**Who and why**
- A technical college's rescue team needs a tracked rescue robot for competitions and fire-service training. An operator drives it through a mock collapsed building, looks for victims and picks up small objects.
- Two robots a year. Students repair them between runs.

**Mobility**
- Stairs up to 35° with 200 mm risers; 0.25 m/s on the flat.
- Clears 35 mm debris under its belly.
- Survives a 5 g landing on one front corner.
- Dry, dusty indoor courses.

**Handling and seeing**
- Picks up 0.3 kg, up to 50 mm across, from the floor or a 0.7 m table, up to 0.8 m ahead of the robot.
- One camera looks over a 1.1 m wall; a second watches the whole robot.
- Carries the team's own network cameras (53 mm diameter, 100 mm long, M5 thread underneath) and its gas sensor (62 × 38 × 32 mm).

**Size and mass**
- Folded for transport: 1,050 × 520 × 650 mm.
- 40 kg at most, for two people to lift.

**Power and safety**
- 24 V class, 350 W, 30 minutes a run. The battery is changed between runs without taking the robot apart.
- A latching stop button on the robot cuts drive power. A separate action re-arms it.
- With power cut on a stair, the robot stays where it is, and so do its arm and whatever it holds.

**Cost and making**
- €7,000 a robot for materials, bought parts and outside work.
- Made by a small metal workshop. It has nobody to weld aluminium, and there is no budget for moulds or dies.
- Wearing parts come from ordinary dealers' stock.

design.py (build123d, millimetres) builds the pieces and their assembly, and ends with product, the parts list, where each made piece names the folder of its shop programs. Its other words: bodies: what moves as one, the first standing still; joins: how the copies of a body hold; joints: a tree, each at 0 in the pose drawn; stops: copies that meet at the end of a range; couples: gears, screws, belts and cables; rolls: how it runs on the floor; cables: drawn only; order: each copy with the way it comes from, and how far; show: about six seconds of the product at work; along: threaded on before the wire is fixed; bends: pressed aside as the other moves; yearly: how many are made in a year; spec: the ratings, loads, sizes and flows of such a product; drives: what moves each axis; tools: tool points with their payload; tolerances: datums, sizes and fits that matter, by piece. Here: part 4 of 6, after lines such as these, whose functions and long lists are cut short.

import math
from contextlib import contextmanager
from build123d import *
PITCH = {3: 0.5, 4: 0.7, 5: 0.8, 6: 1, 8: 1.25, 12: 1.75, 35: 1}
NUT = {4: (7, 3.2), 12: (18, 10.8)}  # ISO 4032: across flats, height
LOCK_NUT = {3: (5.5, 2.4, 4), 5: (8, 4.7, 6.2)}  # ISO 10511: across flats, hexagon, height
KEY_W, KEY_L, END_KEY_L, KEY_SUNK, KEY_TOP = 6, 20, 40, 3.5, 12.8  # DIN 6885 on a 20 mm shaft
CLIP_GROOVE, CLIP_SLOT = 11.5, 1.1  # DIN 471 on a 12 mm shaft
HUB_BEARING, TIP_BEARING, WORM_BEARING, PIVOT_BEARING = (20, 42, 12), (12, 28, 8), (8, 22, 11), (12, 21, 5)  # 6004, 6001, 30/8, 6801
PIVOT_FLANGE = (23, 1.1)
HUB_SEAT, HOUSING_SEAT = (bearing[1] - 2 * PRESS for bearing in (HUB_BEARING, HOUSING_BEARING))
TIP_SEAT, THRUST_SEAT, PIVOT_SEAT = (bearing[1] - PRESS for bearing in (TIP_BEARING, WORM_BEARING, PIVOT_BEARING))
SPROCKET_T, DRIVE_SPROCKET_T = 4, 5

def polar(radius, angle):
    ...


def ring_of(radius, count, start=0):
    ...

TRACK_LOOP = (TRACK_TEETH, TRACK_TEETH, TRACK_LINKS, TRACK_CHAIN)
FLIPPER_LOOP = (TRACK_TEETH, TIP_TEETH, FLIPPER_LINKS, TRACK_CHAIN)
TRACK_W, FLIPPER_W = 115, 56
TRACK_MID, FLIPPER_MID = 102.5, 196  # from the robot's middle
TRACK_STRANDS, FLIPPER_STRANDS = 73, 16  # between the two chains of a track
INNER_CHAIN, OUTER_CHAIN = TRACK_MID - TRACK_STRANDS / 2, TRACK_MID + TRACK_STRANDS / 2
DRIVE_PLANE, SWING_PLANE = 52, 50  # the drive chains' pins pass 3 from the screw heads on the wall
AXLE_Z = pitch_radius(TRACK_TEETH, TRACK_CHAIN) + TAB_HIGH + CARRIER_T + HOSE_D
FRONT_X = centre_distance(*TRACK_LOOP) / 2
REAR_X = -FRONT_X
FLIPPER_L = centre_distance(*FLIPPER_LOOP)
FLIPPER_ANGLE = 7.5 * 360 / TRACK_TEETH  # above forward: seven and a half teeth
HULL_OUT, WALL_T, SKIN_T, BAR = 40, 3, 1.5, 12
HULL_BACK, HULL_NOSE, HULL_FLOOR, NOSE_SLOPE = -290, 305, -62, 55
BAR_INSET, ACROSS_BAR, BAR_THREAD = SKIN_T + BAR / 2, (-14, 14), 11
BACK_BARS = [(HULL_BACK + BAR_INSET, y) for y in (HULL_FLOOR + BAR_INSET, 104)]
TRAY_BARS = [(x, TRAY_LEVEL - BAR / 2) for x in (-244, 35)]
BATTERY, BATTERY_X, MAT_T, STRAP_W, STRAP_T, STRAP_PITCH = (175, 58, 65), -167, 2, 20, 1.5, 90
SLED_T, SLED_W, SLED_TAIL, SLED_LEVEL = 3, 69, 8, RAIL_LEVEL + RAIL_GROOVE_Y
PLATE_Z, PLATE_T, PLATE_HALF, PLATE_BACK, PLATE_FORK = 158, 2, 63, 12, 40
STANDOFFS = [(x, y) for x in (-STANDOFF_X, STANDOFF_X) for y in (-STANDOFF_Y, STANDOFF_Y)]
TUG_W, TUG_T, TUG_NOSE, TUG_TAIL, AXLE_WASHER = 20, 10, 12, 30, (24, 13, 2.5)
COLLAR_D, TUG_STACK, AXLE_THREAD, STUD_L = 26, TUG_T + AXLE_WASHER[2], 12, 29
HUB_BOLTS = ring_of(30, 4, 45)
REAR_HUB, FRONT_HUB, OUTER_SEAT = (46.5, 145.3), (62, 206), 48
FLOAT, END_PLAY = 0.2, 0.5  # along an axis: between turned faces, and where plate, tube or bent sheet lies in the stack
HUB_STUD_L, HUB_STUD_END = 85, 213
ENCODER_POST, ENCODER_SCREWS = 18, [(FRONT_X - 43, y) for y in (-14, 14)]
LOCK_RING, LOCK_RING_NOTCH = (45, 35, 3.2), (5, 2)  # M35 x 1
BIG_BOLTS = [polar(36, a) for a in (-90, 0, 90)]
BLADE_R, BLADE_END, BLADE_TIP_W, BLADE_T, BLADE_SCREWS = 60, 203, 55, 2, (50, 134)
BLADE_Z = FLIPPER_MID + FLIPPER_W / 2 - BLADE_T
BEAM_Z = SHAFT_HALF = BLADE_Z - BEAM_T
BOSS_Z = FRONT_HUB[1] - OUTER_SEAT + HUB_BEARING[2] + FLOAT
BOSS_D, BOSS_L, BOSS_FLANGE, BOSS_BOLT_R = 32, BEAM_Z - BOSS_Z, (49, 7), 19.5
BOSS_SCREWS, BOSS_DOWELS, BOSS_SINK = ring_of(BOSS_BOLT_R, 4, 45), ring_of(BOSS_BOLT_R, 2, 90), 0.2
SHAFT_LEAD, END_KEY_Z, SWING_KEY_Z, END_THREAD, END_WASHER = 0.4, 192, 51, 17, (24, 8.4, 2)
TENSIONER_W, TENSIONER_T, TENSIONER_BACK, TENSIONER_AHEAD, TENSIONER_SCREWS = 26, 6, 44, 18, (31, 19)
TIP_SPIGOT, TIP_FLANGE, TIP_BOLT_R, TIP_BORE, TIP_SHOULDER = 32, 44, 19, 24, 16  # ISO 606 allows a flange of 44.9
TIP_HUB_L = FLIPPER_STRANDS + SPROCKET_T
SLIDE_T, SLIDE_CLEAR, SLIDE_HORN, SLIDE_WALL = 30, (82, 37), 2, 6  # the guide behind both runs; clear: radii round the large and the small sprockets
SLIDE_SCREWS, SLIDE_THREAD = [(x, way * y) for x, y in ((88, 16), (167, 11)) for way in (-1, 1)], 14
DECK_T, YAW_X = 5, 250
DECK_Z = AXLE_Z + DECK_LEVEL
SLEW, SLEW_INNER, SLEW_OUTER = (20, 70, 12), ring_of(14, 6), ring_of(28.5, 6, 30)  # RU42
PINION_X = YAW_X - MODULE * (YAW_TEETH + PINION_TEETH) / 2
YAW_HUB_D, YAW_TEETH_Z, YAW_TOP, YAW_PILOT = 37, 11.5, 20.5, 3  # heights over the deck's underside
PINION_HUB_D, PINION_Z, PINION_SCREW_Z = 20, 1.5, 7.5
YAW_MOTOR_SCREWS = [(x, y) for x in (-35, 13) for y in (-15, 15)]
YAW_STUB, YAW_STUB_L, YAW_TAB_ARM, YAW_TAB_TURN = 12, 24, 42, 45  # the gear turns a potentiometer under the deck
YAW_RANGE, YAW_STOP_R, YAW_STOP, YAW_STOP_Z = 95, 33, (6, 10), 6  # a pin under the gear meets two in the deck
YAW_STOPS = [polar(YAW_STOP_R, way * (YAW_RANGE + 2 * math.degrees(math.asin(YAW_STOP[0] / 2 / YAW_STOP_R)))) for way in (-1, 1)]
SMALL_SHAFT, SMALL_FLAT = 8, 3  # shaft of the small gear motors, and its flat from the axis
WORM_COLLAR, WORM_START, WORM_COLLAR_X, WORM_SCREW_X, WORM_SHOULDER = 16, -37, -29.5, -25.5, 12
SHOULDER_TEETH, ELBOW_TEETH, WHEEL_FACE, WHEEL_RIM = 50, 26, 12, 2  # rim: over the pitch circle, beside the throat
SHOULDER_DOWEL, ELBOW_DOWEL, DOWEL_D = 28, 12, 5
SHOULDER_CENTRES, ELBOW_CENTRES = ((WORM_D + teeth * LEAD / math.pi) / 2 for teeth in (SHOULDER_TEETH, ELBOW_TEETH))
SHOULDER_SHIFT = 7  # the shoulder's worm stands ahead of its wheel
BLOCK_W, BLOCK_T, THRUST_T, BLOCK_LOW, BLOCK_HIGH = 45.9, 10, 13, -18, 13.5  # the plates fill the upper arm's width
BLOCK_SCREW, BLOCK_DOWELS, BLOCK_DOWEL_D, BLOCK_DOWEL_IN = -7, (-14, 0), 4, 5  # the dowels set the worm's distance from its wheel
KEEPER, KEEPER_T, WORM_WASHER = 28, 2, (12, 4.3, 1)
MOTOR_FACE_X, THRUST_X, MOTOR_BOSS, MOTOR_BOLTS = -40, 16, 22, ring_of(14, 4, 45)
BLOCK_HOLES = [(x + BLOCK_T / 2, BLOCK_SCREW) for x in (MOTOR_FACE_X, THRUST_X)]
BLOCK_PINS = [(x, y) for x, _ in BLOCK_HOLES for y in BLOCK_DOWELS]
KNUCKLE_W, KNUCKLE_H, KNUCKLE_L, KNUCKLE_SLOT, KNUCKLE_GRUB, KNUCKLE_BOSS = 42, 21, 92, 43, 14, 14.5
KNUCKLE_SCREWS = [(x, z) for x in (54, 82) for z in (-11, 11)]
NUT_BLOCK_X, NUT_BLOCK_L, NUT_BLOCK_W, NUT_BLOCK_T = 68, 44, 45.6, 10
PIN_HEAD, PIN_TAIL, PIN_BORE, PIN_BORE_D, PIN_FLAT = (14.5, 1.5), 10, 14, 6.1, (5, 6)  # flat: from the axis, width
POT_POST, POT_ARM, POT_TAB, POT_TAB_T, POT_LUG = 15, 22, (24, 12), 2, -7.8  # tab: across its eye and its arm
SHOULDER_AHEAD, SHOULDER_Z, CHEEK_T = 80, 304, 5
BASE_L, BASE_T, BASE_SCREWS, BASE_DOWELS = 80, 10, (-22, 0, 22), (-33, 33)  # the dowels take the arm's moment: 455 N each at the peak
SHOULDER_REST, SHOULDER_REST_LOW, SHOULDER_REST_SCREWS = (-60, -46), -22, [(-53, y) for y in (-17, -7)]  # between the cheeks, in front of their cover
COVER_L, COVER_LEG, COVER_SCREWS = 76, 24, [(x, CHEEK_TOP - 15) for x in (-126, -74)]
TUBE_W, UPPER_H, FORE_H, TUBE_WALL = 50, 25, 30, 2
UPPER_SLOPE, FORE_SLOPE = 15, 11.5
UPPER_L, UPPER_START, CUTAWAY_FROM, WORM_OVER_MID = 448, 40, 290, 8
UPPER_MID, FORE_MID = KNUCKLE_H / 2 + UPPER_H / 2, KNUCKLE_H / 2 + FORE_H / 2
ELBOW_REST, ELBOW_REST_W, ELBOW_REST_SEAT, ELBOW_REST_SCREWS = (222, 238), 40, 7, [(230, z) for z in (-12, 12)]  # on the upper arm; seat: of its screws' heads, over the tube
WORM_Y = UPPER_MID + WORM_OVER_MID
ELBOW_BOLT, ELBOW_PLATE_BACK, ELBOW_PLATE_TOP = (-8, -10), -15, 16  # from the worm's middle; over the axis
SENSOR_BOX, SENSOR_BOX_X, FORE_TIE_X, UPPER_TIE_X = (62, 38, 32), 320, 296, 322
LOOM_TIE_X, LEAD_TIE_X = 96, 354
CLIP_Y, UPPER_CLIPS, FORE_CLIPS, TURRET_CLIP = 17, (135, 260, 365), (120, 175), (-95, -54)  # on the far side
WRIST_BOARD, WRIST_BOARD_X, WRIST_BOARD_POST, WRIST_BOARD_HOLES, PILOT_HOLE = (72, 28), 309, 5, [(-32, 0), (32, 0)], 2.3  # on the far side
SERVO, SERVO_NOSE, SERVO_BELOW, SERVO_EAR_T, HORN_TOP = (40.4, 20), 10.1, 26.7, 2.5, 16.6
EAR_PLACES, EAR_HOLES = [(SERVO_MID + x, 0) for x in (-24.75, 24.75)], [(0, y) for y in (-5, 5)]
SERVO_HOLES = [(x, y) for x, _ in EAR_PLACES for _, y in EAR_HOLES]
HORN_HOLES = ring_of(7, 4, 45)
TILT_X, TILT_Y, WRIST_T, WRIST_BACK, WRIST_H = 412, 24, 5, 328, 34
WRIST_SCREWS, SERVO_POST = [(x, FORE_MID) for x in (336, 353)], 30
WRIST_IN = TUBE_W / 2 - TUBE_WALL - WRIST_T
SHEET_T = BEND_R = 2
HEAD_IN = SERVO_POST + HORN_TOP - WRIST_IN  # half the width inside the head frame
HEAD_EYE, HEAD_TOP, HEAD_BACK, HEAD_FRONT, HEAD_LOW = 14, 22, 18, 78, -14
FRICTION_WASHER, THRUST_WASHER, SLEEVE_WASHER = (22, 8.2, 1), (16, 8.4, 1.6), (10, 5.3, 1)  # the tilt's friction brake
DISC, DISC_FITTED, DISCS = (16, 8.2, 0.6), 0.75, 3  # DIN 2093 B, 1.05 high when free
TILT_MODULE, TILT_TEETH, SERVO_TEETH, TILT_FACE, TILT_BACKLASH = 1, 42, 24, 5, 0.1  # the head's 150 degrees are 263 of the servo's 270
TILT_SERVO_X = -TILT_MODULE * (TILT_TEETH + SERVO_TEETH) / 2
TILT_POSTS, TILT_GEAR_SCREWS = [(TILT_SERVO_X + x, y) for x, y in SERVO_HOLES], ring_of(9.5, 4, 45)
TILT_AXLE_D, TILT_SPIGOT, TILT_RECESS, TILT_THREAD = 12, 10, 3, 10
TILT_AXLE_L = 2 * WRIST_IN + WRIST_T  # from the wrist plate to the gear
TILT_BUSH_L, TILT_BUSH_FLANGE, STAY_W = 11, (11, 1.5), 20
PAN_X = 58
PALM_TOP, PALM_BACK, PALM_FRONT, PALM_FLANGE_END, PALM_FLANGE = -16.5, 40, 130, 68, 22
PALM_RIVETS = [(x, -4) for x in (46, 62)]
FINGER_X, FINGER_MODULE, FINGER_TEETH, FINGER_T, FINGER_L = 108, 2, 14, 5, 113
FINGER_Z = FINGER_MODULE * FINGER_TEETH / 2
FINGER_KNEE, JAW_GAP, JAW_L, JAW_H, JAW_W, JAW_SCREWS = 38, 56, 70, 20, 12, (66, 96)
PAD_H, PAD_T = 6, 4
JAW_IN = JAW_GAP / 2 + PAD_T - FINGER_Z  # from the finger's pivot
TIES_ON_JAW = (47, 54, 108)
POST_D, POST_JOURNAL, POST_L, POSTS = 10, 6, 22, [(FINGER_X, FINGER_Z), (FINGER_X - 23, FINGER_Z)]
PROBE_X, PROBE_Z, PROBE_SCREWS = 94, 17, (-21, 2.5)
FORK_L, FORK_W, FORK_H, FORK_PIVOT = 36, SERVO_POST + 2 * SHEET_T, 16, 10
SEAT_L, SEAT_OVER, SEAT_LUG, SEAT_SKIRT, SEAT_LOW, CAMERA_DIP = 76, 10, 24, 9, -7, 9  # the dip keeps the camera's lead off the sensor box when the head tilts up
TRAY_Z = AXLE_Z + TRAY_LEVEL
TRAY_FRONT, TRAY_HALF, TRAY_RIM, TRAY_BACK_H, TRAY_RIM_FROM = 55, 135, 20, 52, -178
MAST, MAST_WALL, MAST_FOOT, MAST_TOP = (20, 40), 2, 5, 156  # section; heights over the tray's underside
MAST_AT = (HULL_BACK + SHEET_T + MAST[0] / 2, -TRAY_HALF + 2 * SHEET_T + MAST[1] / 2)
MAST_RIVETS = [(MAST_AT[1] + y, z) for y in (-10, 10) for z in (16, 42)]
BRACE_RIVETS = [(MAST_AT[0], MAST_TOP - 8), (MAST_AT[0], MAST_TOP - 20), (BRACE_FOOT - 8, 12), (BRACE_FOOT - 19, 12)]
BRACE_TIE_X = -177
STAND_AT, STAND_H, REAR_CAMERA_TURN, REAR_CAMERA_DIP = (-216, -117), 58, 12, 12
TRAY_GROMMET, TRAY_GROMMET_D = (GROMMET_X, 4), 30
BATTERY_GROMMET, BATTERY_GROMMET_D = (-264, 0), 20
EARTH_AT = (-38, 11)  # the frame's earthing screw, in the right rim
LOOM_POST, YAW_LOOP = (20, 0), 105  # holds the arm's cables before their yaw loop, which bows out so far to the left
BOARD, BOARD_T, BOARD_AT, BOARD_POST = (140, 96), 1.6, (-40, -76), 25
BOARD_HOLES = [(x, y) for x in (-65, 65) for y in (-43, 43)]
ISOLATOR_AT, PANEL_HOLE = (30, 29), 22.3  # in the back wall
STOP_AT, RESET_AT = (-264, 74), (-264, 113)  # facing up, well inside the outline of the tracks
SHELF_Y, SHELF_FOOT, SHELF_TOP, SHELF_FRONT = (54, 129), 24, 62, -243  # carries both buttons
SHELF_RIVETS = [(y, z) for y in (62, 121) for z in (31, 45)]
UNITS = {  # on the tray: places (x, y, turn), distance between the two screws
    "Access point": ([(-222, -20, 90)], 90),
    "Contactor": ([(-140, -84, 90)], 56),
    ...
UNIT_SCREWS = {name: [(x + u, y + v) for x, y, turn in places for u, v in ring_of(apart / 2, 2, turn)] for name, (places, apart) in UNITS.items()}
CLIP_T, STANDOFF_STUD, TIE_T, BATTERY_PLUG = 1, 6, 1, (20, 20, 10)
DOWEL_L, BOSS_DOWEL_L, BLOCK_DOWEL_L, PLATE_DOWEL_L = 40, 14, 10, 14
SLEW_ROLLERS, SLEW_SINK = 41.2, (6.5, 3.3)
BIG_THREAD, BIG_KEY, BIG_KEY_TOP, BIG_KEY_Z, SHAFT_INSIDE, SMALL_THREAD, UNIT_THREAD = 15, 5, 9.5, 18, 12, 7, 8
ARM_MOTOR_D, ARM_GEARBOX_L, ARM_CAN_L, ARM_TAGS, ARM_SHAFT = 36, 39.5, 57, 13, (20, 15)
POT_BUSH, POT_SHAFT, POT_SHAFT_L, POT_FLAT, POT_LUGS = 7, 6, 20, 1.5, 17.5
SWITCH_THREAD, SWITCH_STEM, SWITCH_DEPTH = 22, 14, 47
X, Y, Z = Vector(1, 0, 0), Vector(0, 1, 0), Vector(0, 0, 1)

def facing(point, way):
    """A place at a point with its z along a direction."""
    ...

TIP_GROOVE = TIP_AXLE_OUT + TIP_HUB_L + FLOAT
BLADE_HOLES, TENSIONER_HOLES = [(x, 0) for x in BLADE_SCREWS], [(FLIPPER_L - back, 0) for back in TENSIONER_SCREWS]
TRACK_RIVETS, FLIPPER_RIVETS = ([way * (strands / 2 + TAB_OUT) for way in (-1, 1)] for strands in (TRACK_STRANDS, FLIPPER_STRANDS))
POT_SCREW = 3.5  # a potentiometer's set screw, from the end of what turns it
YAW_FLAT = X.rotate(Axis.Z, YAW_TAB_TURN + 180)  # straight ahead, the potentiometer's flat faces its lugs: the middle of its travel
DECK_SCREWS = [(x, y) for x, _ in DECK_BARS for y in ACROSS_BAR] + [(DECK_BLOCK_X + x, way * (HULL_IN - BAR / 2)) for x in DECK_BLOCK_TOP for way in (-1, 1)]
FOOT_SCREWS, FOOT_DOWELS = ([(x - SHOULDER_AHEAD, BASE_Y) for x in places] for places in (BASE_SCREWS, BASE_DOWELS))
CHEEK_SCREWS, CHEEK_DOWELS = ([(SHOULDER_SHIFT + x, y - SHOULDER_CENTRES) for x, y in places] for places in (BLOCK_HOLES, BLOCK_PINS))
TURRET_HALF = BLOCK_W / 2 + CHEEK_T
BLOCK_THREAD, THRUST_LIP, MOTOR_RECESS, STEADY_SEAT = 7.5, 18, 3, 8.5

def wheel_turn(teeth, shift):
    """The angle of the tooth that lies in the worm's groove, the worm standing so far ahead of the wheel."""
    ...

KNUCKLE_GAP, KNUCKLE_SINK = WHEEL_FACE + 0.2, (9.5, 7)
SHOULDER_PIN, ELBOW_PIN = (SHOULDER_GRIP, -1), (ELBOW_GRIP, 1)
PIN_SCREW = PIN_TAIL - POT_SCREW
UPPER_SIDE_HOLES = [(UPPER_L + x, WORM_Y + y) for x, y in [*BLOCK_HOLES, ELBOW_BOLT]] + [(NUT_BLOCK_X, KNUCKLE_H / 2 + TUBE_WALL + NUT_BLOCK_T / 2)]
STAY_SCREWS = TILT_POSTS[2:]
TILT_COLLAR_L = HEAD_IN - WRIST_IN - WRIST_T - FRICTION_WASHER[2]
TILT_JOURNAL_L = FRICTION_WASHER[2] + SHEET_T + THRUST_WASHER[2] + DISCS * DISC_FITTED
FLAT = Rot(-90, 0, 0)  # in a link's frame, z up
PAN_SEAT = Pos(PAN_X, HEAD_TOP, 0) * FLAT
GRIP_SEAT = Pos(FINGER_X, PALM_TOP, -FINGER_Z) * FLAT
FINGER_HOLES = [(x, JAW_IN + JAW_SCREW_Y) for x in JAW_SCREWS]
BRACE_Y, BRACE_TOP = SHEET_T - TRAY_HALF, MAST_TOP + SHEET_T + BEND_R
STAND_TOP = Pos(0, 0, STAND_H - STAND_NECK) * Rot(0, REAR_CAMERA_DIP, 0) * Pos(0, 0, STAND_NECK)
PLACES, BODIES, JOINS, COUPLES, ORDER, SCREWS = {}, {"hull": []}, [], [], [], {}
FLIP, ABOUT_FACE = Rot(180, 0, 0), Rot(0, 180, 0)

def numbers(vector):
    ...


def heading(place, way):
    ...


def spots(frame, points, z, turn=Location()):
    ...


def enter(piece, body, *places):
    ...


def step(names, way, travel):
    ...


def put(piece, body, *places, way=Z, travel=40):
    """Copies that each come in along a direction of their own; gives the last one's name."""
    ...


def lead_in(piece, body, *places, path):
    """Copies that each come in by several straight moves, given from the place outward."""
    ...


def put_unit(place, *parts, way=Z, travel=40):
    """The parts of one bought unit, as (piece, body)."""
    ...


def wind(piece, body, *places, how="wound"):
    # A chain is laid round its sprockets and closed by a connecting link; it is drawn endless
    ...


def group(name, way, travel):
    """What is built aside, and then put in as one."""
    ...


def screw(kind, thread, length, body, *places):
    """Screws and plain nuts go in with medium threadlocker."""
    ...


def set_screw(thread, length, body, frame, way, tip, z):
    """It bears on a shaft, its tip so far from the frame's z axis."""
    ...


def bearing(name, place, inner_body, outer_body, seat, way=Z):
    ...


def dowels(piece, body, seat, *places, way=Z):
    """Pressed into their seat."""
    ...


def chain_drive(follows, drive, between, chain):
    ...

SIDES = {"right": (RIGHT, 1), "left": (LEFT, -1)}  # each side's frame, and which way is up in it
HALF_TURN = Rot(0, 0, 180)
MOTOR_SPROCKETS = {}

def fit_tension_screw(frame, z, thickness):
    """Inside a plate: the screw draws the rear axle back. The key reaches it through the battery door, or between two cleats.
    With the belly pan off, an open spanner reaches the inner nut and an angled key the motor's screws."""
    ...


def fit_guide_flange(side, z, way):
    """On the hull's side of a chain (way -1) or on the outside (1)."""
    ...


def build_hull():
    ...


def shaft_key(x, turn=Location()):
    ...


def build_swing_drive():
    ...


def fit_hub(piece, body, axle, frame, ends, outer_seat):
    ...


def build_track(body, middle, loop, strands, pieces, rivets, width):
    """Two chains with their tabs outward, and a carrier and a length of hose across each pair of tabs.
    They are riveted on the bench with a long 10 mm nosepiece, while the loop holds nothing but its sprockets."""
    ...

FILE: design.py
def build_running_gear(side):
    frame, _ = SIDES[side]
    rear, front, out = frame * Pos(REAR_X, 0), frame * Pos(FRONT_X, 0), heading(frame, Z)
    driving, idling, half = f"{side} rear hub", f"{side} front hub", SPROCKET_T / 2
    with group(f"{side} track", out, 200):
        rear_sprockets = [fit_hub("Rear", driving, "hull", rear, REAR_HUB, HUB_BEARING[2])]
        put("Drive spacer", driving, *spots(rear, HUB_BOLTS, INNER_CHAIN - half, FLIP))
        driven = put("Drive sprocket", driving, rear * Pos(0, 0, DRIVE_PLANE) * HALF_TURN, way=-Z)
        screw("Button", 5, 30, driving, *spots(rear, HUB_BOLTS, DRIVE_PLANE - DRIVE_SPROCKET_T / 2, FLIP))
        rear_sprockets.append(put("Track sprocket", driving, rear * Pos(0, 0, OUTER_CHAIN)))
        screw("Button", 5, 12, driving, *spots(rear, HUB_BOLTS, OUTER_CHAIN + half))
        front_sprockets = [fit_hub("Front", idling, "flippers", front, FRONT_HUB, OUTER_SEAT)]
        screw("Button", 5, 12, idling, *spots(front, HUB_BOLTS, INNER_CHAIN - half, FLIP))
        put("Hub stud", idling, *spots(front, HUB_BOLTS, HUB_STUD_END), travel=20)  # the spacers and sprockets are threaded onto these
        front_sprockets.append(put("Track sprocket", idling, front * Pos(0, 0, OUTER_CHAIN), travel=100))
        chains = build_track("hull", rear * Pos(0, 0, TRACK_MID), TRACK_LOOP, TRACK_STRANDS, ("Track chain", "Track carrier", "Green cleat"), TRACK_RIVETS, TRACK_W)
    for chain, *pair in zip(chains, front_sprockets, rear_sprockets):
        chain_drive(idling, f"{side} track", pair, chain)
    chain, = wind("Drive chain", "hull", rear * Pos(0, 0, DRIVE_PLANE))
    chain_drive(f"{side} motor", f"{side} track", [MOTOR_SPROCKETS[f"{side} motor shaft"], driven], chain)
    fit_guide_flange(side, OUTER_CHAIN, 1)
    put("Washer M12", "hull", rear * Pos(0, 0, PLATE_Z - TUG_STACK))
    with group(f"{side} side plate", out, 80):
        put("Side plate", "hull", frame * Pos(0, 0, PLATE_Z))
        fit_tension_screw(frame, PLATE_Z, PLATE_T)
    screw("Button", 5, 10, "hull", *spots(frame, STANDOFFS, PLATE_Z + PLATE_T))
    put("Washer M12", "hull", rear * Pos(0, 0, PLATE_Z + PLATE_T))
    put("Nut M12", "hull", rear * Pos(0, 0, PLATE_Z + PLATE_T + AXLE_WASHER[2]))


def flipper_frame(side):
    frame, up = SIDES[side]
    return frame * Pos(FRONT_X, 0) * Rot(0, 0, up * FLIPPER_ANGLE)


def build_flipper(side):
    frame, up = SIDES[side]
    front, blade, out, hub, idler = frame * Pos(FRONT_X, 0), flipper_frame(side), heading(frame, Z), f"{side} front hub", f"{side} tip"
    strands, half = (FLIPPER_MID - FLIPPER_STRANDS / 2, FLIPPER_MID + FLIPPER_STRANDS / 2), SPROCKET_T / 2
    boss, tip = blade * Pos(0, 0, BOSS_Z) * Rot(0, 0, up * 90), blade * Pos(FLIPPER_L, 0)
    large, small, outside = [], [], BLADE_Z + BLADE_T
    put("Long spacer", hub, *spots(front, HUB_BOLTS, OUTER_CHAIN + half), travel=90)
    with group(f"{side} flipper track", out, 60):  # it slides onto the hub's studs, which push out the four loose pins that keep its spacers in line
        large.append(put("Track sprocket", hub, front * Pos(0, 0, strands[0]) * Rot(0, 0, 90)))
        put("Short spacer", hub, *spots(front, HUB_BOLTS, strands[0] + half))
        large.append(put("Track sprocket", hub, front * Pos(0, 0, strands[1]) * Rot(0, 0, 90)))
        seat = put("Tip hub", idler, tip * Pos(0, 0, strands[0] - half))
        for face in (tip * Pos(0, 0, FLIPPER_MID) * Rot(0, turn, 0) for turn in (180, 0)):
            bearing("Tip bearing", face * Pos(0, 0, TIP_HUB_L / 2 - TIP_BEARING[2]), "flippers", idler, seat)
            small.append(put("Tip sprocket", idler, face * Pos(0, 0, FLIPPER_STRANDS / 2)))
            screw("Button", 3, 12, idler, *spots(face, ring_of(TIP_BOLT_R, 3), TIP_HUB_L / 2))
        chains = build_track("flippers", blade * Pos(0, 0, FLIPPER_MID), FLIPPER_LOOP, FLIPPER_STRANDS, ("Flipper chain", "Flipper carrier", "Blue cleat"), FLIPPER_RIVETS, FLIPPER_W)
    for chain, *pair in zip(chains, small, large):
        chain_drive(idler, hub, pair, chain)
    put("Lock nut M5", hub, *spots(front, HUB_BOLTS, strands[1] + half), travel=10)
    lead_in("Flipper key", "flippers", shaft_key(-up * END_KEY_Z), path=(Z * (KEY_SUNK + 1), X * -up * (END_KEY_L + 5)))
    with group(f"{side} flipper", out, 60):
        seat = put("Flipper boss", "flippers", boss)
        dowels("Boss dowel", "flippers", seat, *spots(boss, BOSS_DOWELS, BOSS_L - BOSS_DOWEL_L / 2))
        put("Flipper beam", "flippers", blade * Pos(0, 0, BEAM_Z))
        screw("Countersunk", 5, 14, "flippers", *spots(blade, BOSS_SCREWS, BLADE_Z - BOSS_SINK))
        put("Flipper guide", "flippers", blade * Pos(0, 0, BEAM_Z - SLIDE_T), way=-Z)
        screw("Countersunk", 4, 20, "flippers", *spots(blade, SLIDE_SCREWS, BLADE_Z - BOSS_SINK))
    put("End washer", "flippers", front * Pos(0, 0, SHAFT_HALF))  # keeps the flipper and the front hub on the shaft
    screw("Button", 8, 16, "flippers", front * Pos(0, 0, SHAFT_HALF + END_WASHER[2]))
    put("Flipper plate", "flippers", blade * Pos(0, 0, BLADE_Z))
    screw("Button", 3, 8, "flippers", *spots(blade, BLADE_HOLES, outside))
    axle = tip * Pos(0, 0, outside) * FLIP
    with group(f"{side} tensioner", out, 60):
        put("Tensioner", "flippers", tip * Pos(0, 0, outside))
        put("Tip axle", "flippers", axle)
        screw("Button", 8, 16, "flippers", tip * Pos(0, 0, outside + TENSIONER_T))
    put("Circlip", "flippers", axle * Pos(0, 0, TIP_GROOVE + (CLIP_SLOT - CLIP_T) / 2), travel=10)
    screw("Button", 5, 16, "flippers", *spots(blade, TENSIONER_HOLES, outside + TENSIONER_T))


DECK, YAW, YAW_MOTOR = Pos(0, 0, DECK_Z), Pos(YAW_X, 0, DECK_Z), Pos(PINION_X, 0, DECK_Z)
SHOULDER = Pos(YAW_X + SHOULDER_AHEAD, 0, SHOULDER_Z) * Rot(90, 0, 0)
SHOULDER_DRIVE = SHOULDER * Pos(SHOULDER_SHIFT, -SHOULDER_CENTRES)
UPPER = SHOULDER * Rot(0, 0, -UPPER_SLOPE) * ABOUT_FACE
ELBOW_DRIVE = UPPER * Pos(UPPER_L, WORM_Y)
ELBOW = ELBOW_DRIVE * Pos(0, ELBOW_CENTRES) * ABOUT_FACE
FORE = ELBOW * Rot(0, 0, UPPER_SLOPE - FORE_SLOPE)
HEAD = FORE * Pos(TILT_X, TILT_Y)
ALONG_X = Rot(0, 90, 0)
YAW_TAB = YAW * Pos(0, 0, -SERVO_POST - POT_TAB_T) * Rot(0, 0, YAW_TAB_TURN + 90)


def fit_potentiometer(name, piece, tab, shaft, fixed, moving):
    with group(f"{name} potentiometer", heading(tab, -Z), 30):
        put(piece, fixed, tab)
        step(enter("Potentiometer", fixed, tab) + enter("Potentiometer shaft", moving, shaft), heading(tab, -Z), 30)
        put("Potentiometer nut", fixed, tab * Pos(0, 0, POT_TAB_T), travel=25)


def build_deck():
    slew = YAW * FLIP
    with group("deck", Z, 60):
        dowels("Stop pin", "hull", put("Deck", "hull", DECK), *spots(YAW, YAW_STOPS, 0))
        put_unit(slew, ("Slewing outer ring", "hull"), ("Slewing inner ring", "turret"))
        screw("Cap", 3, 14, "hull", *spots(slew, SLEW_OUTER, SLEW[2] - SLEW_SINK[1]))
        names = enter("Yaw motor", "hull", YAW_MOTOR) + enter("Yaw motor shaft", "yaw pinion", YAW_MOTOR * Rot(0, 0, 90))
        step(names, -Z, 40)
        screw("Button", 4, 10, "hull", *spots(YAW_MOTOR, YAW_MOTOR_SCREWS, DECK_T))
        put("Yaw pinion", "yaw pinion", YAW_MOTOR * Pos(0, 0, PINION_Z))
        set_screw(4, 6, "yaw pinion", YAW_MOTOR, Y, SMALL_FLAT, PINION_SCREW_Z)
        post = YAW_TAB * Pos(0, -YAW_TAB_ARM, POT_TAB_T)
        put("Long post", "hull", post, way=-Z)
        screw("Button", 4, 12, "hull", post * Pos(0, 0, SERVO_POST + DECK_T))
        with group("yaw gear", Z, 60):
            dowels("Stop pin", "turret", put("Yaw gear", "turret", YAW), YAW * Pos(YAW_STOP_R, 0, YAW_STOP_Z), way=-Z)
        put("Turret base", "turret", YAW * Pos(0, 0, YAW_TOP))
        screw("Cap", 3, 40, "turret", *spots(YAW, SLEW_INNER, YAW_TOP + BASE_T))
        fit_potentiometer("yaw", "Yaw tab", YAW_TAB, YAW_TAB, "hull", "turret")
        screw("Button", 4, 8, "hull", post * Pos(0, 0, -POT_TAB_T) * FLIP)
        set_screw(3, 5, "turret", YAW, YAW_FLAT, POT_FLAT, POT_SCREW - YAW_STUB_L)
    screw("Button", 4, 12, "hull", *spots(DECK, DECK_SCREWS, DECK_T))


def build_worm_drive(name, frame, body):
    """Motor plate, motor, worm and thrust plate; it drops in between two cheeks. Gives the two plates."""
    motor, worm, rotor = frame * Pos(MOTOR_FACE_X, 0) * ALONG_X, frame * Location(Plane((0, 0, 0), x_dir=Y, z_dir=X)), f"{name} worm"
    with group(f"{name} drive", heading(frame, Y), 100):
        motor_plate = put("Motor plate", body, motor)
        bearing("Steady bearing", motor * Pos(0, 0, STEADY_SEAT - PIVOT_BEARING[2]), rotor, body, motor_plate, -Z)
        names = enter("Arm gearbox", body, motor) + enter("Arm motor", body, motor) + enter("Arm motor shaft", rotor, worm * Pos(0, 0, MOTOR_FACE_X))
        step(names, heading(motor, -Z), 40)
        screw("Cap", 3, 16, body, *spots(motor, MOTOR_BOLTS, BLOCK_T))
        thrust = frame * Pos(THRUST_X, 0) * ALONG_X
        with group(f"{name} worm and bearing", heading(frame, X), 30):  # the bare worm stands on the anvil, and a sleeve presses the inner ring on through the keeper
            shaft = put("Worm", rotor, worm)
            with group(f"{name} thrust bearing", heading(frame, X), 20):
                thrust_plate = put("Thrust plate", body, thrust)
                ring = bearing("Worm bearing", thrust * Pos(0, 0, THRUST_T - WORM_BEARING[2]), rotor, body, thrust_plate)
                put("Bearing keeper", body, thrust * Pos(0, 0, THRUST_T))
                screw("Button", 3, 12, body, *spots(thrust, MOTOR_BOLTS, THRUST_T + KEEPER_T))
            JOINS.append([ring, shaft, "press"])
            put("Worm washer", rotor, thrust * Pos(0, 0, THRUST_T))
            screw("Button", 4, 8, rotor, thrust * Pos(0, 0, THRUST_T + WORM_WASHER[2]))
        set_screw(4, 5, rotor, worm, X, SMALL_FLAT, WORM_SCREW_X)
    return motor_plate, thrust_plate


def pin_worm_drive(frame, body, plates, pieces):
    """Four dowels into each of its plates, before the screws."""
    for plate, piece, points in zip(plates, pieces, (BLOCK_PINS[:2], BLOCK_PINS[2:])):
        dowels(piece, body, plate, *both_sides(frame, points, BLOCK_W / 2 - BLOCK_DOWEL_IN))


def fit_cheeks(piece, body, link, frame, pivot, inside):
    """Two plates, so far from the middle, each with a bearing whose flange lies inside."""
    for z, face in ((inside, pivot), (-inside - CHEEK_T, pivot * ABOUT_FACE)):
        with group(f"{piece.lower()} {1 if z > 0 else 2}", heading(face, Z), 40):
            plate = put(piece, body, frame(z))
            bearing("Pivot bearing", face * Pos(0, 0, inside - PIVOT_FLANGE[1] + PIVOT_BEARING[2]) * FLIP, link, body, plate)


def both_sides(frame, points, half):
    return spots(frame, points, half) + spots(frame, points, -half, FLIP)


def build_link(tube, fork, wheel, body, frame, wheel_place, dowel):
    """A tube with its knuckle and worm wheel."""
    put(tube, body, frame)
    put("Nut block", body, frame * Pos(NUT_BLOCK_X, KNUCKLE_H / 2 + TUBE_WALL) * FLAT, way=-X, travel=80)
    knuckle = put(fork, body, frame, way=-Y)
    screw("Cap", 5, 25, body, *(frame * facing((x, KNUCKLE_SINK[1] - KNUCKLE_H / 2, z), -Y) for x, z in KNUCKLE_SCREWS))
    step(enter(wheel, body, wheel_place), heading(frame, -X), 80)
    JOINS.append([put("Dowel", body, frame * Pos(dowel, 0, -DOWEL_L / 2), travel=50), knuckle, "press"])


def pin_joint(name, piece, pivot, link_frame, slope, grip, way, fixed, moving):
    """The pin turns with the link, which lies at a slope, and turns a potentiometer on its far end."""
    pin, cheek = pivot * Rot(0, 0, slope) * Pos(0, 0, grip / 2) * ABOUT_FACE, grip / 2 + PIVOT_FLANGE[1]
    put(piece, moving, pin, way=-Z, travel=80)
    put("Circlip", moving, pin * Pos(0, 0, grip + END_PLAY + (CLIP_SLOT - CLIP_T) / 2), travel=12)
    set_screw(4, 5, moving, link_frame, -X, PIN_FLAT[0], KNUCKLE_GRUB)
    put("Potentiometer post", fixed, pivot * Pos(0, -POT_ARM, -cheek) * FLIP, travel=10)
    tab = pivot * Pos(0, 0, -cheek - POT_POST - POT_TAB_T)
    fit_potentiometer(name, "Potentiometer tab", tab, tab * Rot(0, 0, slope - 90 * way), fixed, moving)
    screw("Button", 3, 6, fixed, tab * Pos(0, -POT_ARM) * FLIP)
    set_screw(3, 5, moving, pin, X * -way, POT_FLAT, grip + PIN_SCREW)


def fit_clips(body, places):
    put("Cable clip", body, *places)
    put("Sheet rivet", body, *(place * Pos(0, 0, SHEET_T) for place in places), travel=10)


def build_wrist():
    """The servo's tail lies inside the forearm. Its ear screws are tightened with a gauge between spline and axle."""
    plate = HEAD * Pos(0, 0, WRIST_IN)
    seat = put("Wrist plate", "forearm", plate)
    put("Long post", "forearm", *spots(TILT_SEAT, SERVO_HOLES, -SERVO_POST))
    screw("Countersunk", 4, 12, "forearm", *spots(plate, TILT_POSTS, WRIST_T - BOSS_SINK))
    put_unit(TILT_SEAT, ("Tilt servo", "forearm"), ("Servo spline", "tilt pinion"))
    screw("Button", 4, 10, "forearm", *spots(TILT_SEAT, SERVO_HOLES[:2], SERVO_EAR_T))
    stay = TILT_SEAT * Pos(-TILT_SERVO_X, 0, SERVO_EAR_T)
    put("Tilt stay", "forearm", stay)
    JOINS.append([put("Tilt axle", "forearm", plate, way=-Z, travel=60), seat, "press"])
    screw("Button", 4, 12, "forearm", *spots(stay, STAY_SCREWS, SHEET_T))
    put("Servo pinion", "tilt pinion", TILT_SEAT, travel=10)
    screw("Button", 3, 6, "tilt pinion", TILT_SEAT * Pos(0, 0, HORN_TOP))


def build_arm():
    fit_cheeks("Turret cheek", "turret", "upper arm", lambda z: SHOULDER * Pos(0, 0, z), SHOULDER, BLOCK_W / 2)
    dowels("Block dowel", "turret", "Turret base-1", *both_sides(SHOULDER, FOOT_DOWELS, BLOCK_W / 2 - BLOCK_DOWEL_IN))
    screw("Button", 4, 12, "turret", *both_sides(SHOULDER, FOOT_SCREWS, TURRET_HALF))
    pin_worm_drive(SHOULDER_DRIVE, "turret", build_worm_drive("shoulder", SHOULDER_DRIVE, "turret"), ("Block dowel", "Block dowel"))
    screw("Button", 4, 10, "turret", *both_sides(SHOULDER, CHEEK_SCREWS, TURRET_HALF))
    put("Shoulder rest", "turret", SHOULDER, way=Y)
    screw("Button", 4, 12, "turret", *both_sides(SHOULDER, SHOULDER_REST_SCREWS, TURRET_HALF))
    put("Turret cover", "turret", SHOULDER, way=Y)
    screw("Button", 4, 6, "turret", *both_sides(SHOULDER, COVER_SCREWS, TURRET_HALF + SKIN_T))
    clip = SHOULDER * Pos(*TURRET_CLIP, -TURRET_HALF) * ABOUT_FACE
    put("Cable clip", "turret", clip)
    screw("Button", 4, 6, "turret", clip * Pos(0, 0, SHEET_T))
    with group("upper arm", Z, 100):
        build_link("Upper arm", "Knuckle", "Shoulder wheel", "upper arm", UPPER, SHOULDER * Rot(0, 0, wheel_turn(SHOULDER_TEETH, SHOULDER_SHIFT)), SHOULDER_DOWEL)
        screw("Button", 4, 8, "upper arm", *both_sides(UPPER, UPPER_SIDE_HOLES[-1:], TUBE_W / 2))
        fit_cheeks("Elbow plate", "upper arm", "forearm", lambda z: ELBOW_DRIVE * Pos(0, 0, -z - CHEEK_T), ELBOW, TUBE_W / 2)
        put("Nut M4", "upper arm", *both_sides(ELBOW_DRIVE, [ELBOW_BOLT], TUBE_WALL - TUBE_W / 2), travel=10)
        screw("Button", 4, 12, "upper arm", *both_sides(ELBOW_DRIVE, [ELBOW_BOLT], TUBE_W / 2 + CHEEK_T))
        pin_worm_drive(ELBOW_DRIVE, "upper arm", build_worm_drive("elbow", ELBOW_DRIVE, "upper arm"), ("Block dowel", "Plate dowel"))
        screw("Button", 4, 8, "upper arm", *both_sides(ELBOW_DRIVE, BLOCK_HOLES[:1], TUBE_W / 2))
        screw("Button", 4, 12, "upper arm", *both_sides(ELBOW_DRIVE, BLOCK_HOLES[1:], TUBE_W / 2 + CHEEK_T))
        fit_clips("upper arm", spots(UPPER, [(x, CLIP_Y) for x in UPPER_CLIPS], TUBE_W / 2))
        put("Elbow rest", "upper arm", UPPER, way=Y)
        put("Tapping screw", "upper arm", *(UPPER * facing((x, KNUCKLE_H / 2 + UPPER_H + ELBOW_REST_SEAT, z), Y) for x, z in ELBOW_REST_SCREWS), travel=60)
        JOINS.append([*wind("Motor tie", "upper arm", UPPER * Pos(UPPER_TIE_X, 0) * ALONG_X, how="tied"), "Upper arm-1", "tie"])
    pin_joint("shoulder", "Shoulder pin", SHOULDER, UPPER, -UPPER_SLOPE, *SHOULDER_PIN, "turret", "upper arm")
    with group("forearm", heading(ELBOW, Y), 100):
        build_link("Forearm", "Elbow knuckle", "Elbow wheel", "forearm", FORE, ELBOW * ABOUT_FACE * Rot(0, 0, wheel_turn(ELBOW_TEETH, 0)), ELBOW_DOWEL)
        fit_clips("forearm", spots(FORE, [(x, CLIP_Y) for x in FORE_CLIPS], -TUBE_W / 2, ABOUT_FACE))
        box, _ = put_unit(SENSOR_AT, ("Sensor box", "forearm"), ("Sensor plug", "forearm"))
        tie, = wind("Sensor tie", "forearm", FORE * Pos(FORE_TIE_X, 0) * ALONG_X, how="tied")
        loom_tie, = wind("Loom tie", "forearm", FORE * Pos(LOOM_TIE_X, 0) * ALONG_X, how="tied")
        JOINS.extend([[box, "Forearm-1", "glue"], [tie, "Forearm-1", "tie"], [loom_tie, "Forearm-1", "tie"]])  # the glue is double-sided tape
        put("Board spacer", "forearm", *spots(JUNCTION, WRIST_BOARD_HOLES, -WRIST_BOARD_POST))
        put("Wrist board", "forearm", JUNCTION)
        put("Tapping screw", "forearm", *spots(JUNCTION, WRIST_BOARD_HOLES, BOARD_T), travel=15)
        wind("Lead tie", "forearm", FORE * Pos(LEAD_TIE_X, CAMERA_LEAD_Y) * ALONG_X, how="tied")
        with group("wrist", heading(FORE, X), 60):
            build_wrist()
        screw("Button", 4, 6, "forearm", *spots(FORE, WRIST_SCREWS, TUBE_W / 2))
    pin_joint("elbow", "Elbow pin", ELBOW, FORE, UPPER_SLOPE - FORE_SLOPE, *ELBOW_PIN, "upper arm", "forearm")


SENSOR_AT = FORE * Pos(SENSOR_BOX_X, FORE_MID + FORE_H / 2) * FLAT
JUNCTION = FORE * Pos(WRIST_BOARD_X, FORE_MID, -TUBE_W / 2 - WRIST_BOARD_POST) * ABOUT_FACE
CAMERA_LEAD_Y = TILT_Y + 40
TILT_SEAT = HEAD * Pos(TILT_SERVO_X, 0, WRIST_IN - SERVO_POST) * FLIP
FORK = HEAD * Pos(PAN_X, HEAD_TOP + HORN_TOP)
SEAT = FORK * Pos(0, FORK_PIVOT) * Rot(0, 0, -CAMERA_DIP)
HEAD_CAMERA = SEAT * Pos(0, SEAT_OVER + SHEET_T) * FLAT
FINGERS = {side: HEAD * Pos(FINGER_X, PALM_TOP + HORN_TOP + FINGER_T / 2, up * FINGER_Z) * Rot(up * 90, 0, 0) for side, (_, up) in SIDES.items()}
PROBE_AT = HEAD * Pos(PROBE_X, PALM_TOP - SHEET_T, PROBE_Z) * FLAT

# What each cable tie is drawn round: across the link, and up
TUBE_LOW, TUBE_HALF = KNUCKLE_H / 2, TUBE_W / 2
MOTOR_ROUND = [(x, WORM_Y + y) for x, y in (polar(ARM_MOTOR_D / 2 + 0.2, a) for a in range(130, 40, -10))]
MOTOR_TIE = [(TUBE_HALF, TUBE_LOW + UPPER_H), (TUBE_HALF, TUBE_LOW), (-TUBE_HALF, TUBE_LOW), (-TUBE_HALF, TUBE_LOW + UPPER_H), *MOTOR_ROUND]
SENSOR_TOP = TUBE_LOW + FORE_H + SENSOR_BOX[2]
SENSOR_TIE = [(SENSOR_BOX[1] / 2, SENSOR_TOP), (TUBE_HALF, TUBE_LOW + FORE_H), (TUBE_HALF, TUBE_LOW), (-TUBE_HALF, TUBE_LOW), (-TUBE_HALF, TUBE_LOW + FORE_H), (-SENSOR_BOX[1] / 2, SENSOR_TOP)]
JAW_TIE = [(0, FINGER_T), (-PAD_T, 0), (-PAD_T, -JAW_H), (JAW_W, -JAW_H), (JAW_W, FINGER_T), (JAW_W / 4, FINGER_T)]
LOOM_TIE = [(TUBE_HALF + 15, TUBE_LOW + FORE_H - 3), (TUBE_HALF + 18, TUBE_LOW + FORE_H - 14), (TUBE_HALF, TUBE_LOW), (-TUBE_HALF, TUBE_LOW), (-TUBE_HALF, TUBE_LOW + FORE_H), (TUBE_HALF - 3, TUBE_LOW + FORE_H)]
LEAD_TIE = ring_of(2.4, 8, 135)
BRACE_TIE = [(0, 0), (0, -34), (SHEET_T, -34), (SHEET_T + 4.5, -10), (SHEET_T + 4.5, -6), (SHEET_T, 0)]


def fit_servo(seat, body, turned):
    put_unit(seat, ("Servo", body), ("Servo horn", turned))
    put("Nut plate", body, *spots(seat, EAR_PLACES, -SHEET_T, FLIP), travel=40)
    screw("Button", 4, 10, body, *spots(seat, SERVO_HOLES, SERVO_EAR_T))


def build_finger(side, piece):
    frame, top, body = FINGERS[side], -SIDES[side][1], f"{side} finger"
    with group(body, heading(HEAD, Y), 40):
        plate = put(piece, body, frame)
        middle = frame * Pos(FINGER_L - JAW_L / 2, JAW_IN, -top * (FINGER_T + JAW_H) / 2)
        jaw = put("Jaw", body, middle, way=-Z * top)
        screw("Button", 3, 12, body, *(frame * facing((x, y, top * FINGER_T / 2), Z * top) for x, y in FINGER_HOLES))
        put("Lock nut M3", body, *(frame * facing((x, y, -top * (FINGER_T / 2 + SHEET_T)), -Z * top) for x, y in FINGER_HOLES), travel=7)
        for pad, z in (("Upper jaw pad", top), ("Lower jaw pad", -top)):
            JOINS.append([put(pad, body, middle * Pos(0, 0, z * (JAW_H - PAD_H) / 2) * Rot(90, 0, 0), travel=10), jaw, "glue"])
        if side == "left":
            ties = wind("Jaw tie", body, *(frame * Location(Plane((x, JAW_IN, -FINGER_T / 2), x_dir=Y, z_dir=X)) for x in TIES_ON_JAW), how="tied")
            JOINS.extend([tie, plate, "tie"] for tie in ties)


def fit_camera(place, body):
    put_unit(place, ("Camera housing", body), ("Camera lamp", body), ("Camera lens", body), ("Camera gland", body))


def build_head():
    level, forward = HEAD * FLAT, heading(HEAD, X)
    gear = HEAD * Pos(0, 0, TILT_FACE - HEAD_IN) * FLIP
    with group("head", forward, 60):
        put("Head frame", "head", HEAD)
        put("Tilt gear", "head", gear, way=-X)
        screw("Button", 3, 6, "head", *spots(gear, TILT_GEAR_SCREWS, TILT_FACE + SHEET_T))
        put("Friction washer", "forearm", HEAD * Pos(0, 0, HEAD_IN - FRICTION_WASHER[2]), way=-Z, travel=10)
        put("Tilt sleeve", "forearm", HEAD * Pos(0, 0, WRIST_IN + WRIST_T), way=-Z, travel=15)
        fit_servo(HEAD * PAN_SEAT, "head", "camera")
    bush = HEAD * Pos(0, 0, WRIST_IN - TILT_AXLE_L + TILT_RECESS - TILT_BUSH_L)
    put("Tilt bush", "forearm", bush, way=-Z, travel=15)
    screw("Button", 5, 20, "forearm", bush * Pos(0, 0, -TILT_BUSH_FLANGE[1]) * FLIP)
    put("Washer M8", "forearm", HEAD * Pos(0, 0, HEAD_IN + SHEET_T), travel=10)
    for k in range(DISCS):  # in series, every second one turned over
        disc = HEAD * Pos(0, 0, HEAD_IN + SHEET_T + THRUST_WASHER[2] + (k + k % 2) * DISC_FITTED) * Rot(180 * (k % 2), 0, 0)
        step(enter("Disc spring", "forearm", disc), heading(HEAD, Z), 10)
    end = HEAD * Pos(0, 0, WRIST_IN + WRIST_T + TILT_COLLAR_L + TILT_JOURNAL_L)
    put("Washer M5", "forearm", end, travel=10)
    screw("Button", 5, 20, "forearm", end * Pos(0, 0, SLEEVE_WASHER[2]))
    posts = [(x, -z) for x, z in POSTS]
    with group("gripper", forward, 60):
        put("Palm", "head", HEAD)
        fit_servo(HEAD * GRIP_SEAT, "head", "left finger")
        put("Finger post", "head", *spots(level, posts, PALM_TOP))
        screw("Button", 3, 6, "head", *spots(level, posts, PALM_TOP - SHEET_T, FLIP))
        put("Thermometer", "head", PROBE_AT, way=-Z)
        screw("Button", 3, 6, "head", *spots(PROBE_AT, [(x, 0) for x in PROBE_SCREWS], SHEET_T))
        build_finger("left", "Driven finger")
        screw("Button", 3, 8, "left finger", *spots(FINGERS["left"], HORN_HOLES, FINGER_T / 2))
        build_finger("right", "Idle finger")
        put("Palm cover", "head", level * Pos(0, 0, PALM_TOP + POST_L))
        screw("Button", 3, 6, "head", *spots(level, posts, PALM_TOP + POST_L + SHEET_T))
    put("Sheet rivet", "head", *both_sides(HEAD, PALM_RIVETS, HEAD_IN + SHEET_T), travel=10)
    put("Camera fork", "camera", FORK, way=Y)
    screw("Button", 3, 6, "camera", *spots(FORK * FLAT, HORN_HOLES, SHEET_T))
    put("Long post", "camera", SEAT * Pos(0, 0, -SERVO_POST / 2), way=Y)  # fills the fork, so that both screws clamp the seat against it
    with group("head camera", heading(HEAD, Y), 40):
        put("Camera seat", "camera", SEAT)
        fit_camera(HEAD_CAMERA, "camera")
        screw("Button", 5, 8, "camera", HEAD_CAMERA * Pos(0, 0, -SHEET_T) * FLIP)
    screw("Button", 4, 10, "camera", *both_sides(SEAT, [(0, 0)], FORK_W / 2 + SHEET_T))


TRAY = Pos(0, 0, TRAY_Z)
ON_TRAY = {name: [TRAY * Pos(x, y, SHEET_T) * Rot(0, 0, turn) for x, y, turn in places] for name, (places, _) in UNITS.items()}
CONTROL = TRAY * Pos(*BOARD_AT, SHEET_T + BOARD_POST)
STAND = TRAY * Pos(*STAND_AT, BRACE_TOP) * Rot(0, 0, REAR_CAMERA_TURN)
STOP, RESET = (TRAY * Pos(x, y, SHELF_TOP) for x, y in (STOP_AT, RESET_AT))

ISOLATOR, EARTH = TRAY * facing((HULL_BACK, *ISOLATOR_AT), -X), TRAY * facing((EARTH_AT[0], -TRAY_HALF, EARTH_AT[1]), -Y)
PACK = Pos(BATTERY_X, 0, AXLE_Z + SLED_LEVEL + SLED_T + MAT_T)


def build_tray():
    with group("tray", Z, 60):
        put("Tray", "hull", TRAY)
        put("Tray grommet", "hull", TRAY * Pos(*TRAY_GROMMET, SHEET_T))
        put("Battery grommet", "hull", TRAY * Pos(*BATTERY_GROMMET, SHEET_T))
        screw("Button", 4, 8, "hull", EARTH)
        put("Nut M4", "hull", EARTH * Pos(0, 0, -SHEET_T) * FLIP, travel=10)
        for name, places in ON_TRAY.items():
            put(name, "hull", *places)
            screw("Button", 4, 8, "hull", *spots(TRAY, UNIT_SCREWS[name], 0, FLIP))
        put("Board post", "hull", *spots(CONTROL, BOARD_HOLES, -BOARD_POST))
        screw("Button", 3, 6, "hull", *spots(CONTROL, BOARD_HOLES, -BOARD_POST - SHEET_T, FLIP))
        put("Control board", "hull", CONTROL)
        screw("Button", 3, 6, "hull", *spots(CONTROL, BOARD_HOLES, BOARD_T))
        post = TRAY * Pos(*LOOM_POST, SHEET_T) * Rot(0, 0, -90)
        put("Long post", "hull", post)
        screw("Button", 4, 8, "hull", post * Pos(0, 0, -SHEET_T) * FLIP)
        put("Cable clip", "hull", post * Pos(0, 0, SERVO_POST))
        screw("Button", 4, 8, "hull", post * Pos(0, 0, SERVO_POST + SHEET_T))
        put("Mast", "hull", TRAY * Pos(*MAST_AT))
        with group("mast brace", Z, 60):
            put("Mast brace", "hull", TRAY)
            put("Camera stand", "hull", STAND)
            screw("Button", 5, 8, "hull", STAND * Pos(0, 0, -SHEET_T) * FLIP)
        put("Sheet rivet", "hull", *(TRAY * facing((HULL_BACK, y, z), -X) for y, z in MAST_RIVETS), *(TRAY * facing((x, BRACE_Y, z), -Y) for x, z in BRACE_RIVETS[:2]),
            *(TRAY * facing((x, -TRAY_HALF, z), -Y) for x, z in BRACE_RIVETS[2:]), travel=10)
        fit_camera(STAND * STAND_TOP, "hull")
        tie = TRAY * Location(Plane((BRACE_TIE_X, BRACE_Y, MAST_TOP - SHEET_T), x_dir=Y, z_dir=X))
        JOINS.append([*wind("Brace tie", "hull", tie, how="tied"), "Mast brace-1", "tie"])
    screw("Button", 4, 10, "hull", *spots(TRAY, [(x, y) for x, _ in TRAY_BARS for y in ACROSS_BAR], SHEET_T))
    step(enter("Isolator contacts", "hull", ISOLATOR), Z, 60)
    put("Isolator knob", "hull", ISOLATOR, travel=20)
    with group("switch shelf", Z, 80):
        put("Switch shelf", "hull", TRAY)
        for name, place in (("Stop", STOP), ("Reset", RESET)):
            put(f"{name} contacts", "hull", place, way=-Z)
            put(f"{name} button", "hull", place, travel=20)
    put("Sheet rivet", "hull", *(TRAY * facing((HULL_BACK, y, z), -X) for y, z in SHELF_RIVETS), travel=10)


def fit_battery():
    """The pack is strapped to its sled on the bench. Four thumb screws and its plug free it again."""
    with group("battery", -X, 240):
        JOINS.append([put("Battery sled", "hull", Pos(0, 0, AXLE_Z + SLED_LEVEL)), put("Battery mat", "hull", PACK * Pos(0, 0, -MAT_T)), "glue"])
        pack, _ = put_unit(PACK, ("Battery", "hull"), ("Battery plug", "hull"))
        straps = wind("Battery strap", "hull", *(PACK * Location(Plane((x, 0, -SLED_T - MAT_T), x_dir=Y, z_dir=X)) for x in (-STRAP_PITCH / 2, STRAP_PITCH / 2)), how="threaded")
    JOINS.extend([strap, held, "tie"] for strap in straps for held in (pack, "Battery sled-1"))
    door = Location(Plane((HULL_BACK + SKIN_T, 0, AXLE_Z), x_dir=-Y, z_dir=-X))
    put("Battery door", "hull", door)
    put("Thumb screw", "hull", *spots(door, [(x, y) for x in ACROSS_BAR for _, y in BACK_BARS], SKIN_T), travel=12)


build_hull()
build_swing_drive()
for each_side in SIDES:
    build_running_gear(each_side)
    build_flipper(each_side)
build_tray()
build_deck()
build_arm()
build_head()
fit_battery()

# What each piece is made of, or bought as

PLATE, SHEET, SECTION, HARD, STEEL = "aluminium 6061-T6", "aluminium 5052-H32", "aluminium 6063-T6", "aluminium 7075-T6", "steel C45"
MADE = {
    (PLATE, "aluminium"): ["Hull wall", "Cross member", "Standoff", "Side plate", "Tension lug", "Axle tug", "Shaft collar", "Rear distance tube", "Front distance tube", "Motor spacer", "Short spacer", "Drive spacer", "Long spacer", "Rear hub", "Front hub",
                           "Bearing housing", "Tip hub", "Flipper plate", "Flipper beam", "Upper arm", "Deck", "Deck block", "Turret base", "Turret cheek", "Motor plate", "Thrust plate", "Knuckle", "Elbow knuckle",
                           "Nut block", "Nut plate", "Elbow plate", "Wrist plate", "Driven finger", "Idle finger", "Battery rail", "Track carrier", "Cleat washer"],
    (SHEET, "aluminium"): ["Belly pan", "Battery door", "Turret cover", "Potentiometer tab", "Yaw tab", "Tilt stay", "Head frame", "Palm", "Palm cover", "Camera fork", "Tray", "Switch shelf", "Mast brace"],
    (SHEET, "black anodised aluminium"): ["Camera seat"],
    (SECTION, "aluminium"): ["Flipper carrier", "Forearm", "Jaw", "Mast"],
    (HARD, "aluminium"): ["Track sprocket", "Drive sprocket", "Swing sprocket", "Tip sprocket", "Swing hub", "Tensioner", "Yaw gear", "Tilt gear", "Tilt axle"],
    (STEEL, "steel"): ["Stub axle", "Flipper boss", "Tip axle", "Yaw pinion", "Worm", "Shoulder pin", "Elbow pin", "Finger post"],
    ("alloy steel 42CrMo4", "steel"): ["Flipper shaft"],
    ("stainless steel 304", "steel"): ["Bearing keeper", "Pressure plate"],
    ("brass C360", "brass"): ["Tilt sleeve", "Tilt bush"],
    ("acetal (POM)", "black plastic"): ["Chain guide", "Guide flange", "Top guide", "Flipper guide", "Swing bush", "Shoulder rest", "Elbow rest"],
    ("PETG", "black plastic"): ["Battery sled"],
    ("rubber", "black rubber"): ["Battery mat"],
    ("PVC", "#12702a plastic"): ["Green cleat"],
    ("PVC", "#2440a8 plastic"): ["Blue cleat"],
    ("FR4", "#d0a820 plastic"): ["Control board", "Wrist board"],
}
STANDARDS = {"Cap": "ISO4762", "Button": "ISO7380", "Countersunk": "ISO10642", "Set": "ISO4026"}


def thread(d, start, end, male=False, pitch=None):
    return {"male": male, "d": d, "pitch": pitch or PITCH[d], "from": numbers(start), "to": numbers(end)}


def tapped(d, points, start, end):
    return [thread(d, (x, y, start), (x, y, end)) for x, y in points]


def radial(d, outside, inside, z):
    return [thread(d, way * outside / 2 + Z * z, way * inside / 2 + Z * z) for way in (X, Y)]


def bought(name, material, *parts, **words):
    """A bought unit's parts, as (piece, finish, grams) or (piece, finish, grams, threads)."""
    return {piece: {"bought": name, "material": material, "finish": finish, "grams": grams, **({"threads": threads[0]} if threads else {}), **words} for piece, finish, grams, *threads in parts}


def on_tray(piece, name, material, finish, grams):
    return bought(name, material, (piece, finish, grams, tapped(4, ring_of(UNITS[piece][1] / 2, 2), 0, UNIT_THREAD)))


def panel_switch(name, front, block, grams, colour="red"):
    return bought(name, "PA6", (front, f"{colour} plastic", 25, [thread(SWITCH_THREAD, (0, 0, 0), (0, 0, -SWITCH_STEM), True, 1.5)]),
                  (block, "black plastic", grams, [thread(SWITCH_THREAD, (0, 0, -SHEET_T), (0, 0, -SWITCH_STEM - 1), False, 1.5)]))


def spacer_post(piece, d, outside, length, grams):
    return bought(f"aluminium round spacer M{d} x {length}, threaded, outside {outside}", "aluminium", (piece, "aluminium", grams, tapped(d, [(0, 0)], 0, length)))


BIG_THREADS = tapped(6, BIG_BOLTS, 0, -BIG_THREAD)
DOWELS = {"Dowel": (DOWEL_D, DOWEL_L), "Boss dowel": (DOWEL_D, BOSS_DOWEL_L), "Block dowel": (BLOCK_DOWEL_D, BLOCK_DOWEL_L), "Plate dowel": (BLOCK_DOWEL_D, PLATE_DOWEL_L), "Stop pin": YAW_STOP}
PIECES = {
    **{name: {"folder": name.lower().replace(" ", "_"), "material": material, "finish": finish} for (material, finish), names in MADE.items() for name in names},
    **{name: {"folder": "jaw_pad", "material": "foam", "finish": finish} for name, finish in (("Upper jaw pad", "red rubber"), ("Lower jaw pad", "black rubber"))},
    **{name: {"bought": f"{STANDARDS[kind]} M{d}x{length}"} for name, (kind, d, length) in SCREWS.items()},
    **{f"Nut M{d}": {"bought": f"ISO4032 M{d}"} for d in NUT},
    **{f"Lock nut M{d}": {"bought": f"ISO10511 M{d}"} for d in LOCK_NUT},
    **{f"{name} bearing {ring} ring": {"bought": f"BEARING {size}"} for name, size in (("Hub", 6004), ("Tip", 6001), ("Steady", 6801)) for ring in ("inner", "outer")},
    **{f"Washer M{d}": {"bought": f"ISO7089 M{d}"} for d in (5, 8, 12)},
    **{name: {"bought": f"ISO2338 {d}x{length}"} for name, (d, length) in DOWELS.items()},
    "Hub stud": {"bought": f"ROD M5x{HUB_STUD_L}"},
    "Tapping screw": {"bought": "TAPPING 2.9x13"},
    **bought("knurled thumb screw M4 x 10, with collar, head 16 x 9.5", "steel", ("Thumb screw", "zinc steel", 8.5, [thread(4, (0, 0, 0), (0, 0, -10), True)])),
    **bought("double-row angular contact ball bearing 30/8-2RS, 8 x 22 x 11, static 2.65 kN", "bearing steel", ("Worm bearing inner ring", "steel", 6), ("Worm bearing outer ring", "steel", 14)),
    **bought("deep groove ball bearing 6304-2RS, 20 x 52 x 15, static 7.8 kN", "bearing steel", ("Housing bearing inner ring", "steel", 40), ("Housing bearing outer ring", "steel", 104)),
    # Flank pressure to DIN 3996 at rated torque is 284 MPa at the shoulder and 413 at the elbow, of the 520 that this bronze bears
    **{name: {"bought": f"throated worm wheel, module 1.5, {teeth} teeth, right hand, bronze CuSn12Ni, bore 12 and dowel hole 5 to order", "material": "phosphor bronze", "finish": "bronze", "grams": grams}
       for name, teeth, grams in (("Shoulder wheel", SHOULDER_TEETH, 465), ("Elbow wheel", ELBOW_TEETH, 118))},
    **bought("disc spring DIN 2093 B, 16 x 8.2 x 0.6, 410 N", "spring steel", ("Disc spring", "blackened spring steel", 0.7), flexible=True),
    **bought("disc spring DIN 2093 C, 71 x 36 x 2, 5140 N", "spring steel", ("Limiter spring", "blackened spring steel", 46)),
    **bought("friction washer 78 x 53.2 x 1, clutch lining, friction 0.3", "phenolic", ("Lining", "#50402c plastic", 4.6)),
    **bought("slotted lock ring M35 x 1, 45 x 3.2", "steel", ("Lock ring", "zinc steel", 15, tapped(LOCK_RING[1], [(0, 0)], 0, LOCK_RING[2]))),
    **bought("friction washer 22 x 8.2 x 1, clutch lining, friction 0.3", "phenolic", ("Friction washer", "#50402c plastic", 0.6)),
    **bought("flanged ball bearing F6801-2RS, 12 x 21 x 5", "bearing steel", ("Pivot bearing inner ring", "steel", 2), ("Pivot bearing outer ring", "steel", 5)),
    **bought("bolted crossed roller bearing 20 x 70 x 12, static 8.35 kN", "bearing steel", ("Slewing outer ring", "ground steel", 205), ("Slewing inner ring", "ground steel", 85, tapped(3, SLEW_INNER, 0, SLEW[2]))),
    **bought("blind rivet 3.2 x 10, dome, zinc steel, grip 5 to 6.5", "steel", ("Cleat rivet", "zinc steel", 0.9), set=True),
    **bought("blind rivet 3.2 x 8, dome, aluminium, grip 3.5 to 5", "aluminium", ("Sheet rivet", "aluminium", 0.4), set=True),
    **bought("shaft circlip DIN 471 12 x 1, groove 11.5 x 1.1", "spring steel", ("Circlip", "blackened spring steel", 0.5), flexible=True),
    **bought("parallel key DIN6885 A 6 x 6 x 20, steel C45", STEEL, ("Shaft key", "steel", 5.3)),
    **bought("parallel key DIN6885 A 6 x 6 x 40, steel C45", STEEL, ("Flipper key", "steel", 11)),
    **bought("parallel key DIN6885 A 5 x 5 x 20, steel C45", STEEL, ("Motor key", "steel", 3.7)),
    **spacer_post("Reader post", 3, 6, ENCODER_POST, 1),
    **spacer_post("Board post", 3, 6, BOARD_POST, 1.5),
    **spacer_post("Long post", 4, 8, SERVO_POST, 3.2),
    **bought("plain aluminium spacer, bore 3.2, outside 6, 5 long", "aluminium", ("Board spacer", "aluminium", 0.3)),
    **bought("brass hexagon pillar M3 x 15 with 6 mm stud", "brass",
             ("Potentiometer post", "brass", 3.2, [thread(3, (0, 0, 0), (0, 0, -STANDOFF_STUD), True), *tapped(3, [(0, 0)], POT_POST, POT_POST - STANDOFF_STUD - 1)])),
    **bought("rubber grommet for a 20 mm hole, 20 x 15, 3 mm panel", "rubber", ("Wall grommet", "black rubber", 2), flexible=True),
    **bought("rubber grommet for a 20 mm hole, 20 x 15, 2 mm panel", "rubber", ("Battery grommet", "black rubber", 2), flexible=True),
    **bought("rubber grommet for a 30 mm hole, 30 x 24, 2 mm panel", "rubber", ("Tray grommet", "black rubber", 4), flexible=True),
    **bought("large or penny washer ISO7093 M4, 12 x 1, zinc steel", "steel", ("Worm washer", "zinc steel", 0.8)),
    **bought("large or penny washer ISO7093 M8, 24 x 2, zinc steel", "steel", ("End washer", "zinc steel", 6.2)),
    **bought("nylon P-clip 16 mm, 10 wide, M4", "pa66", ("Cable clip", "black plastic", 1.2), flexible=True),
    **bought("nylon P-clip 10 mm, 10 wide, M4", "pa66", ("Lead clip", "black plastic", 0.8), flexible=True),
    **bought("cable tie 2.5 x 200, nylon, 80 N", "pa66", ("Loom tie", "white plastic", 0.6), flexible=True),
    **bought("cable tie 2.5 x 100, nylon, 80 N", "pa66", ("Lead tie", "black plastic", 0.3), flexible=True),
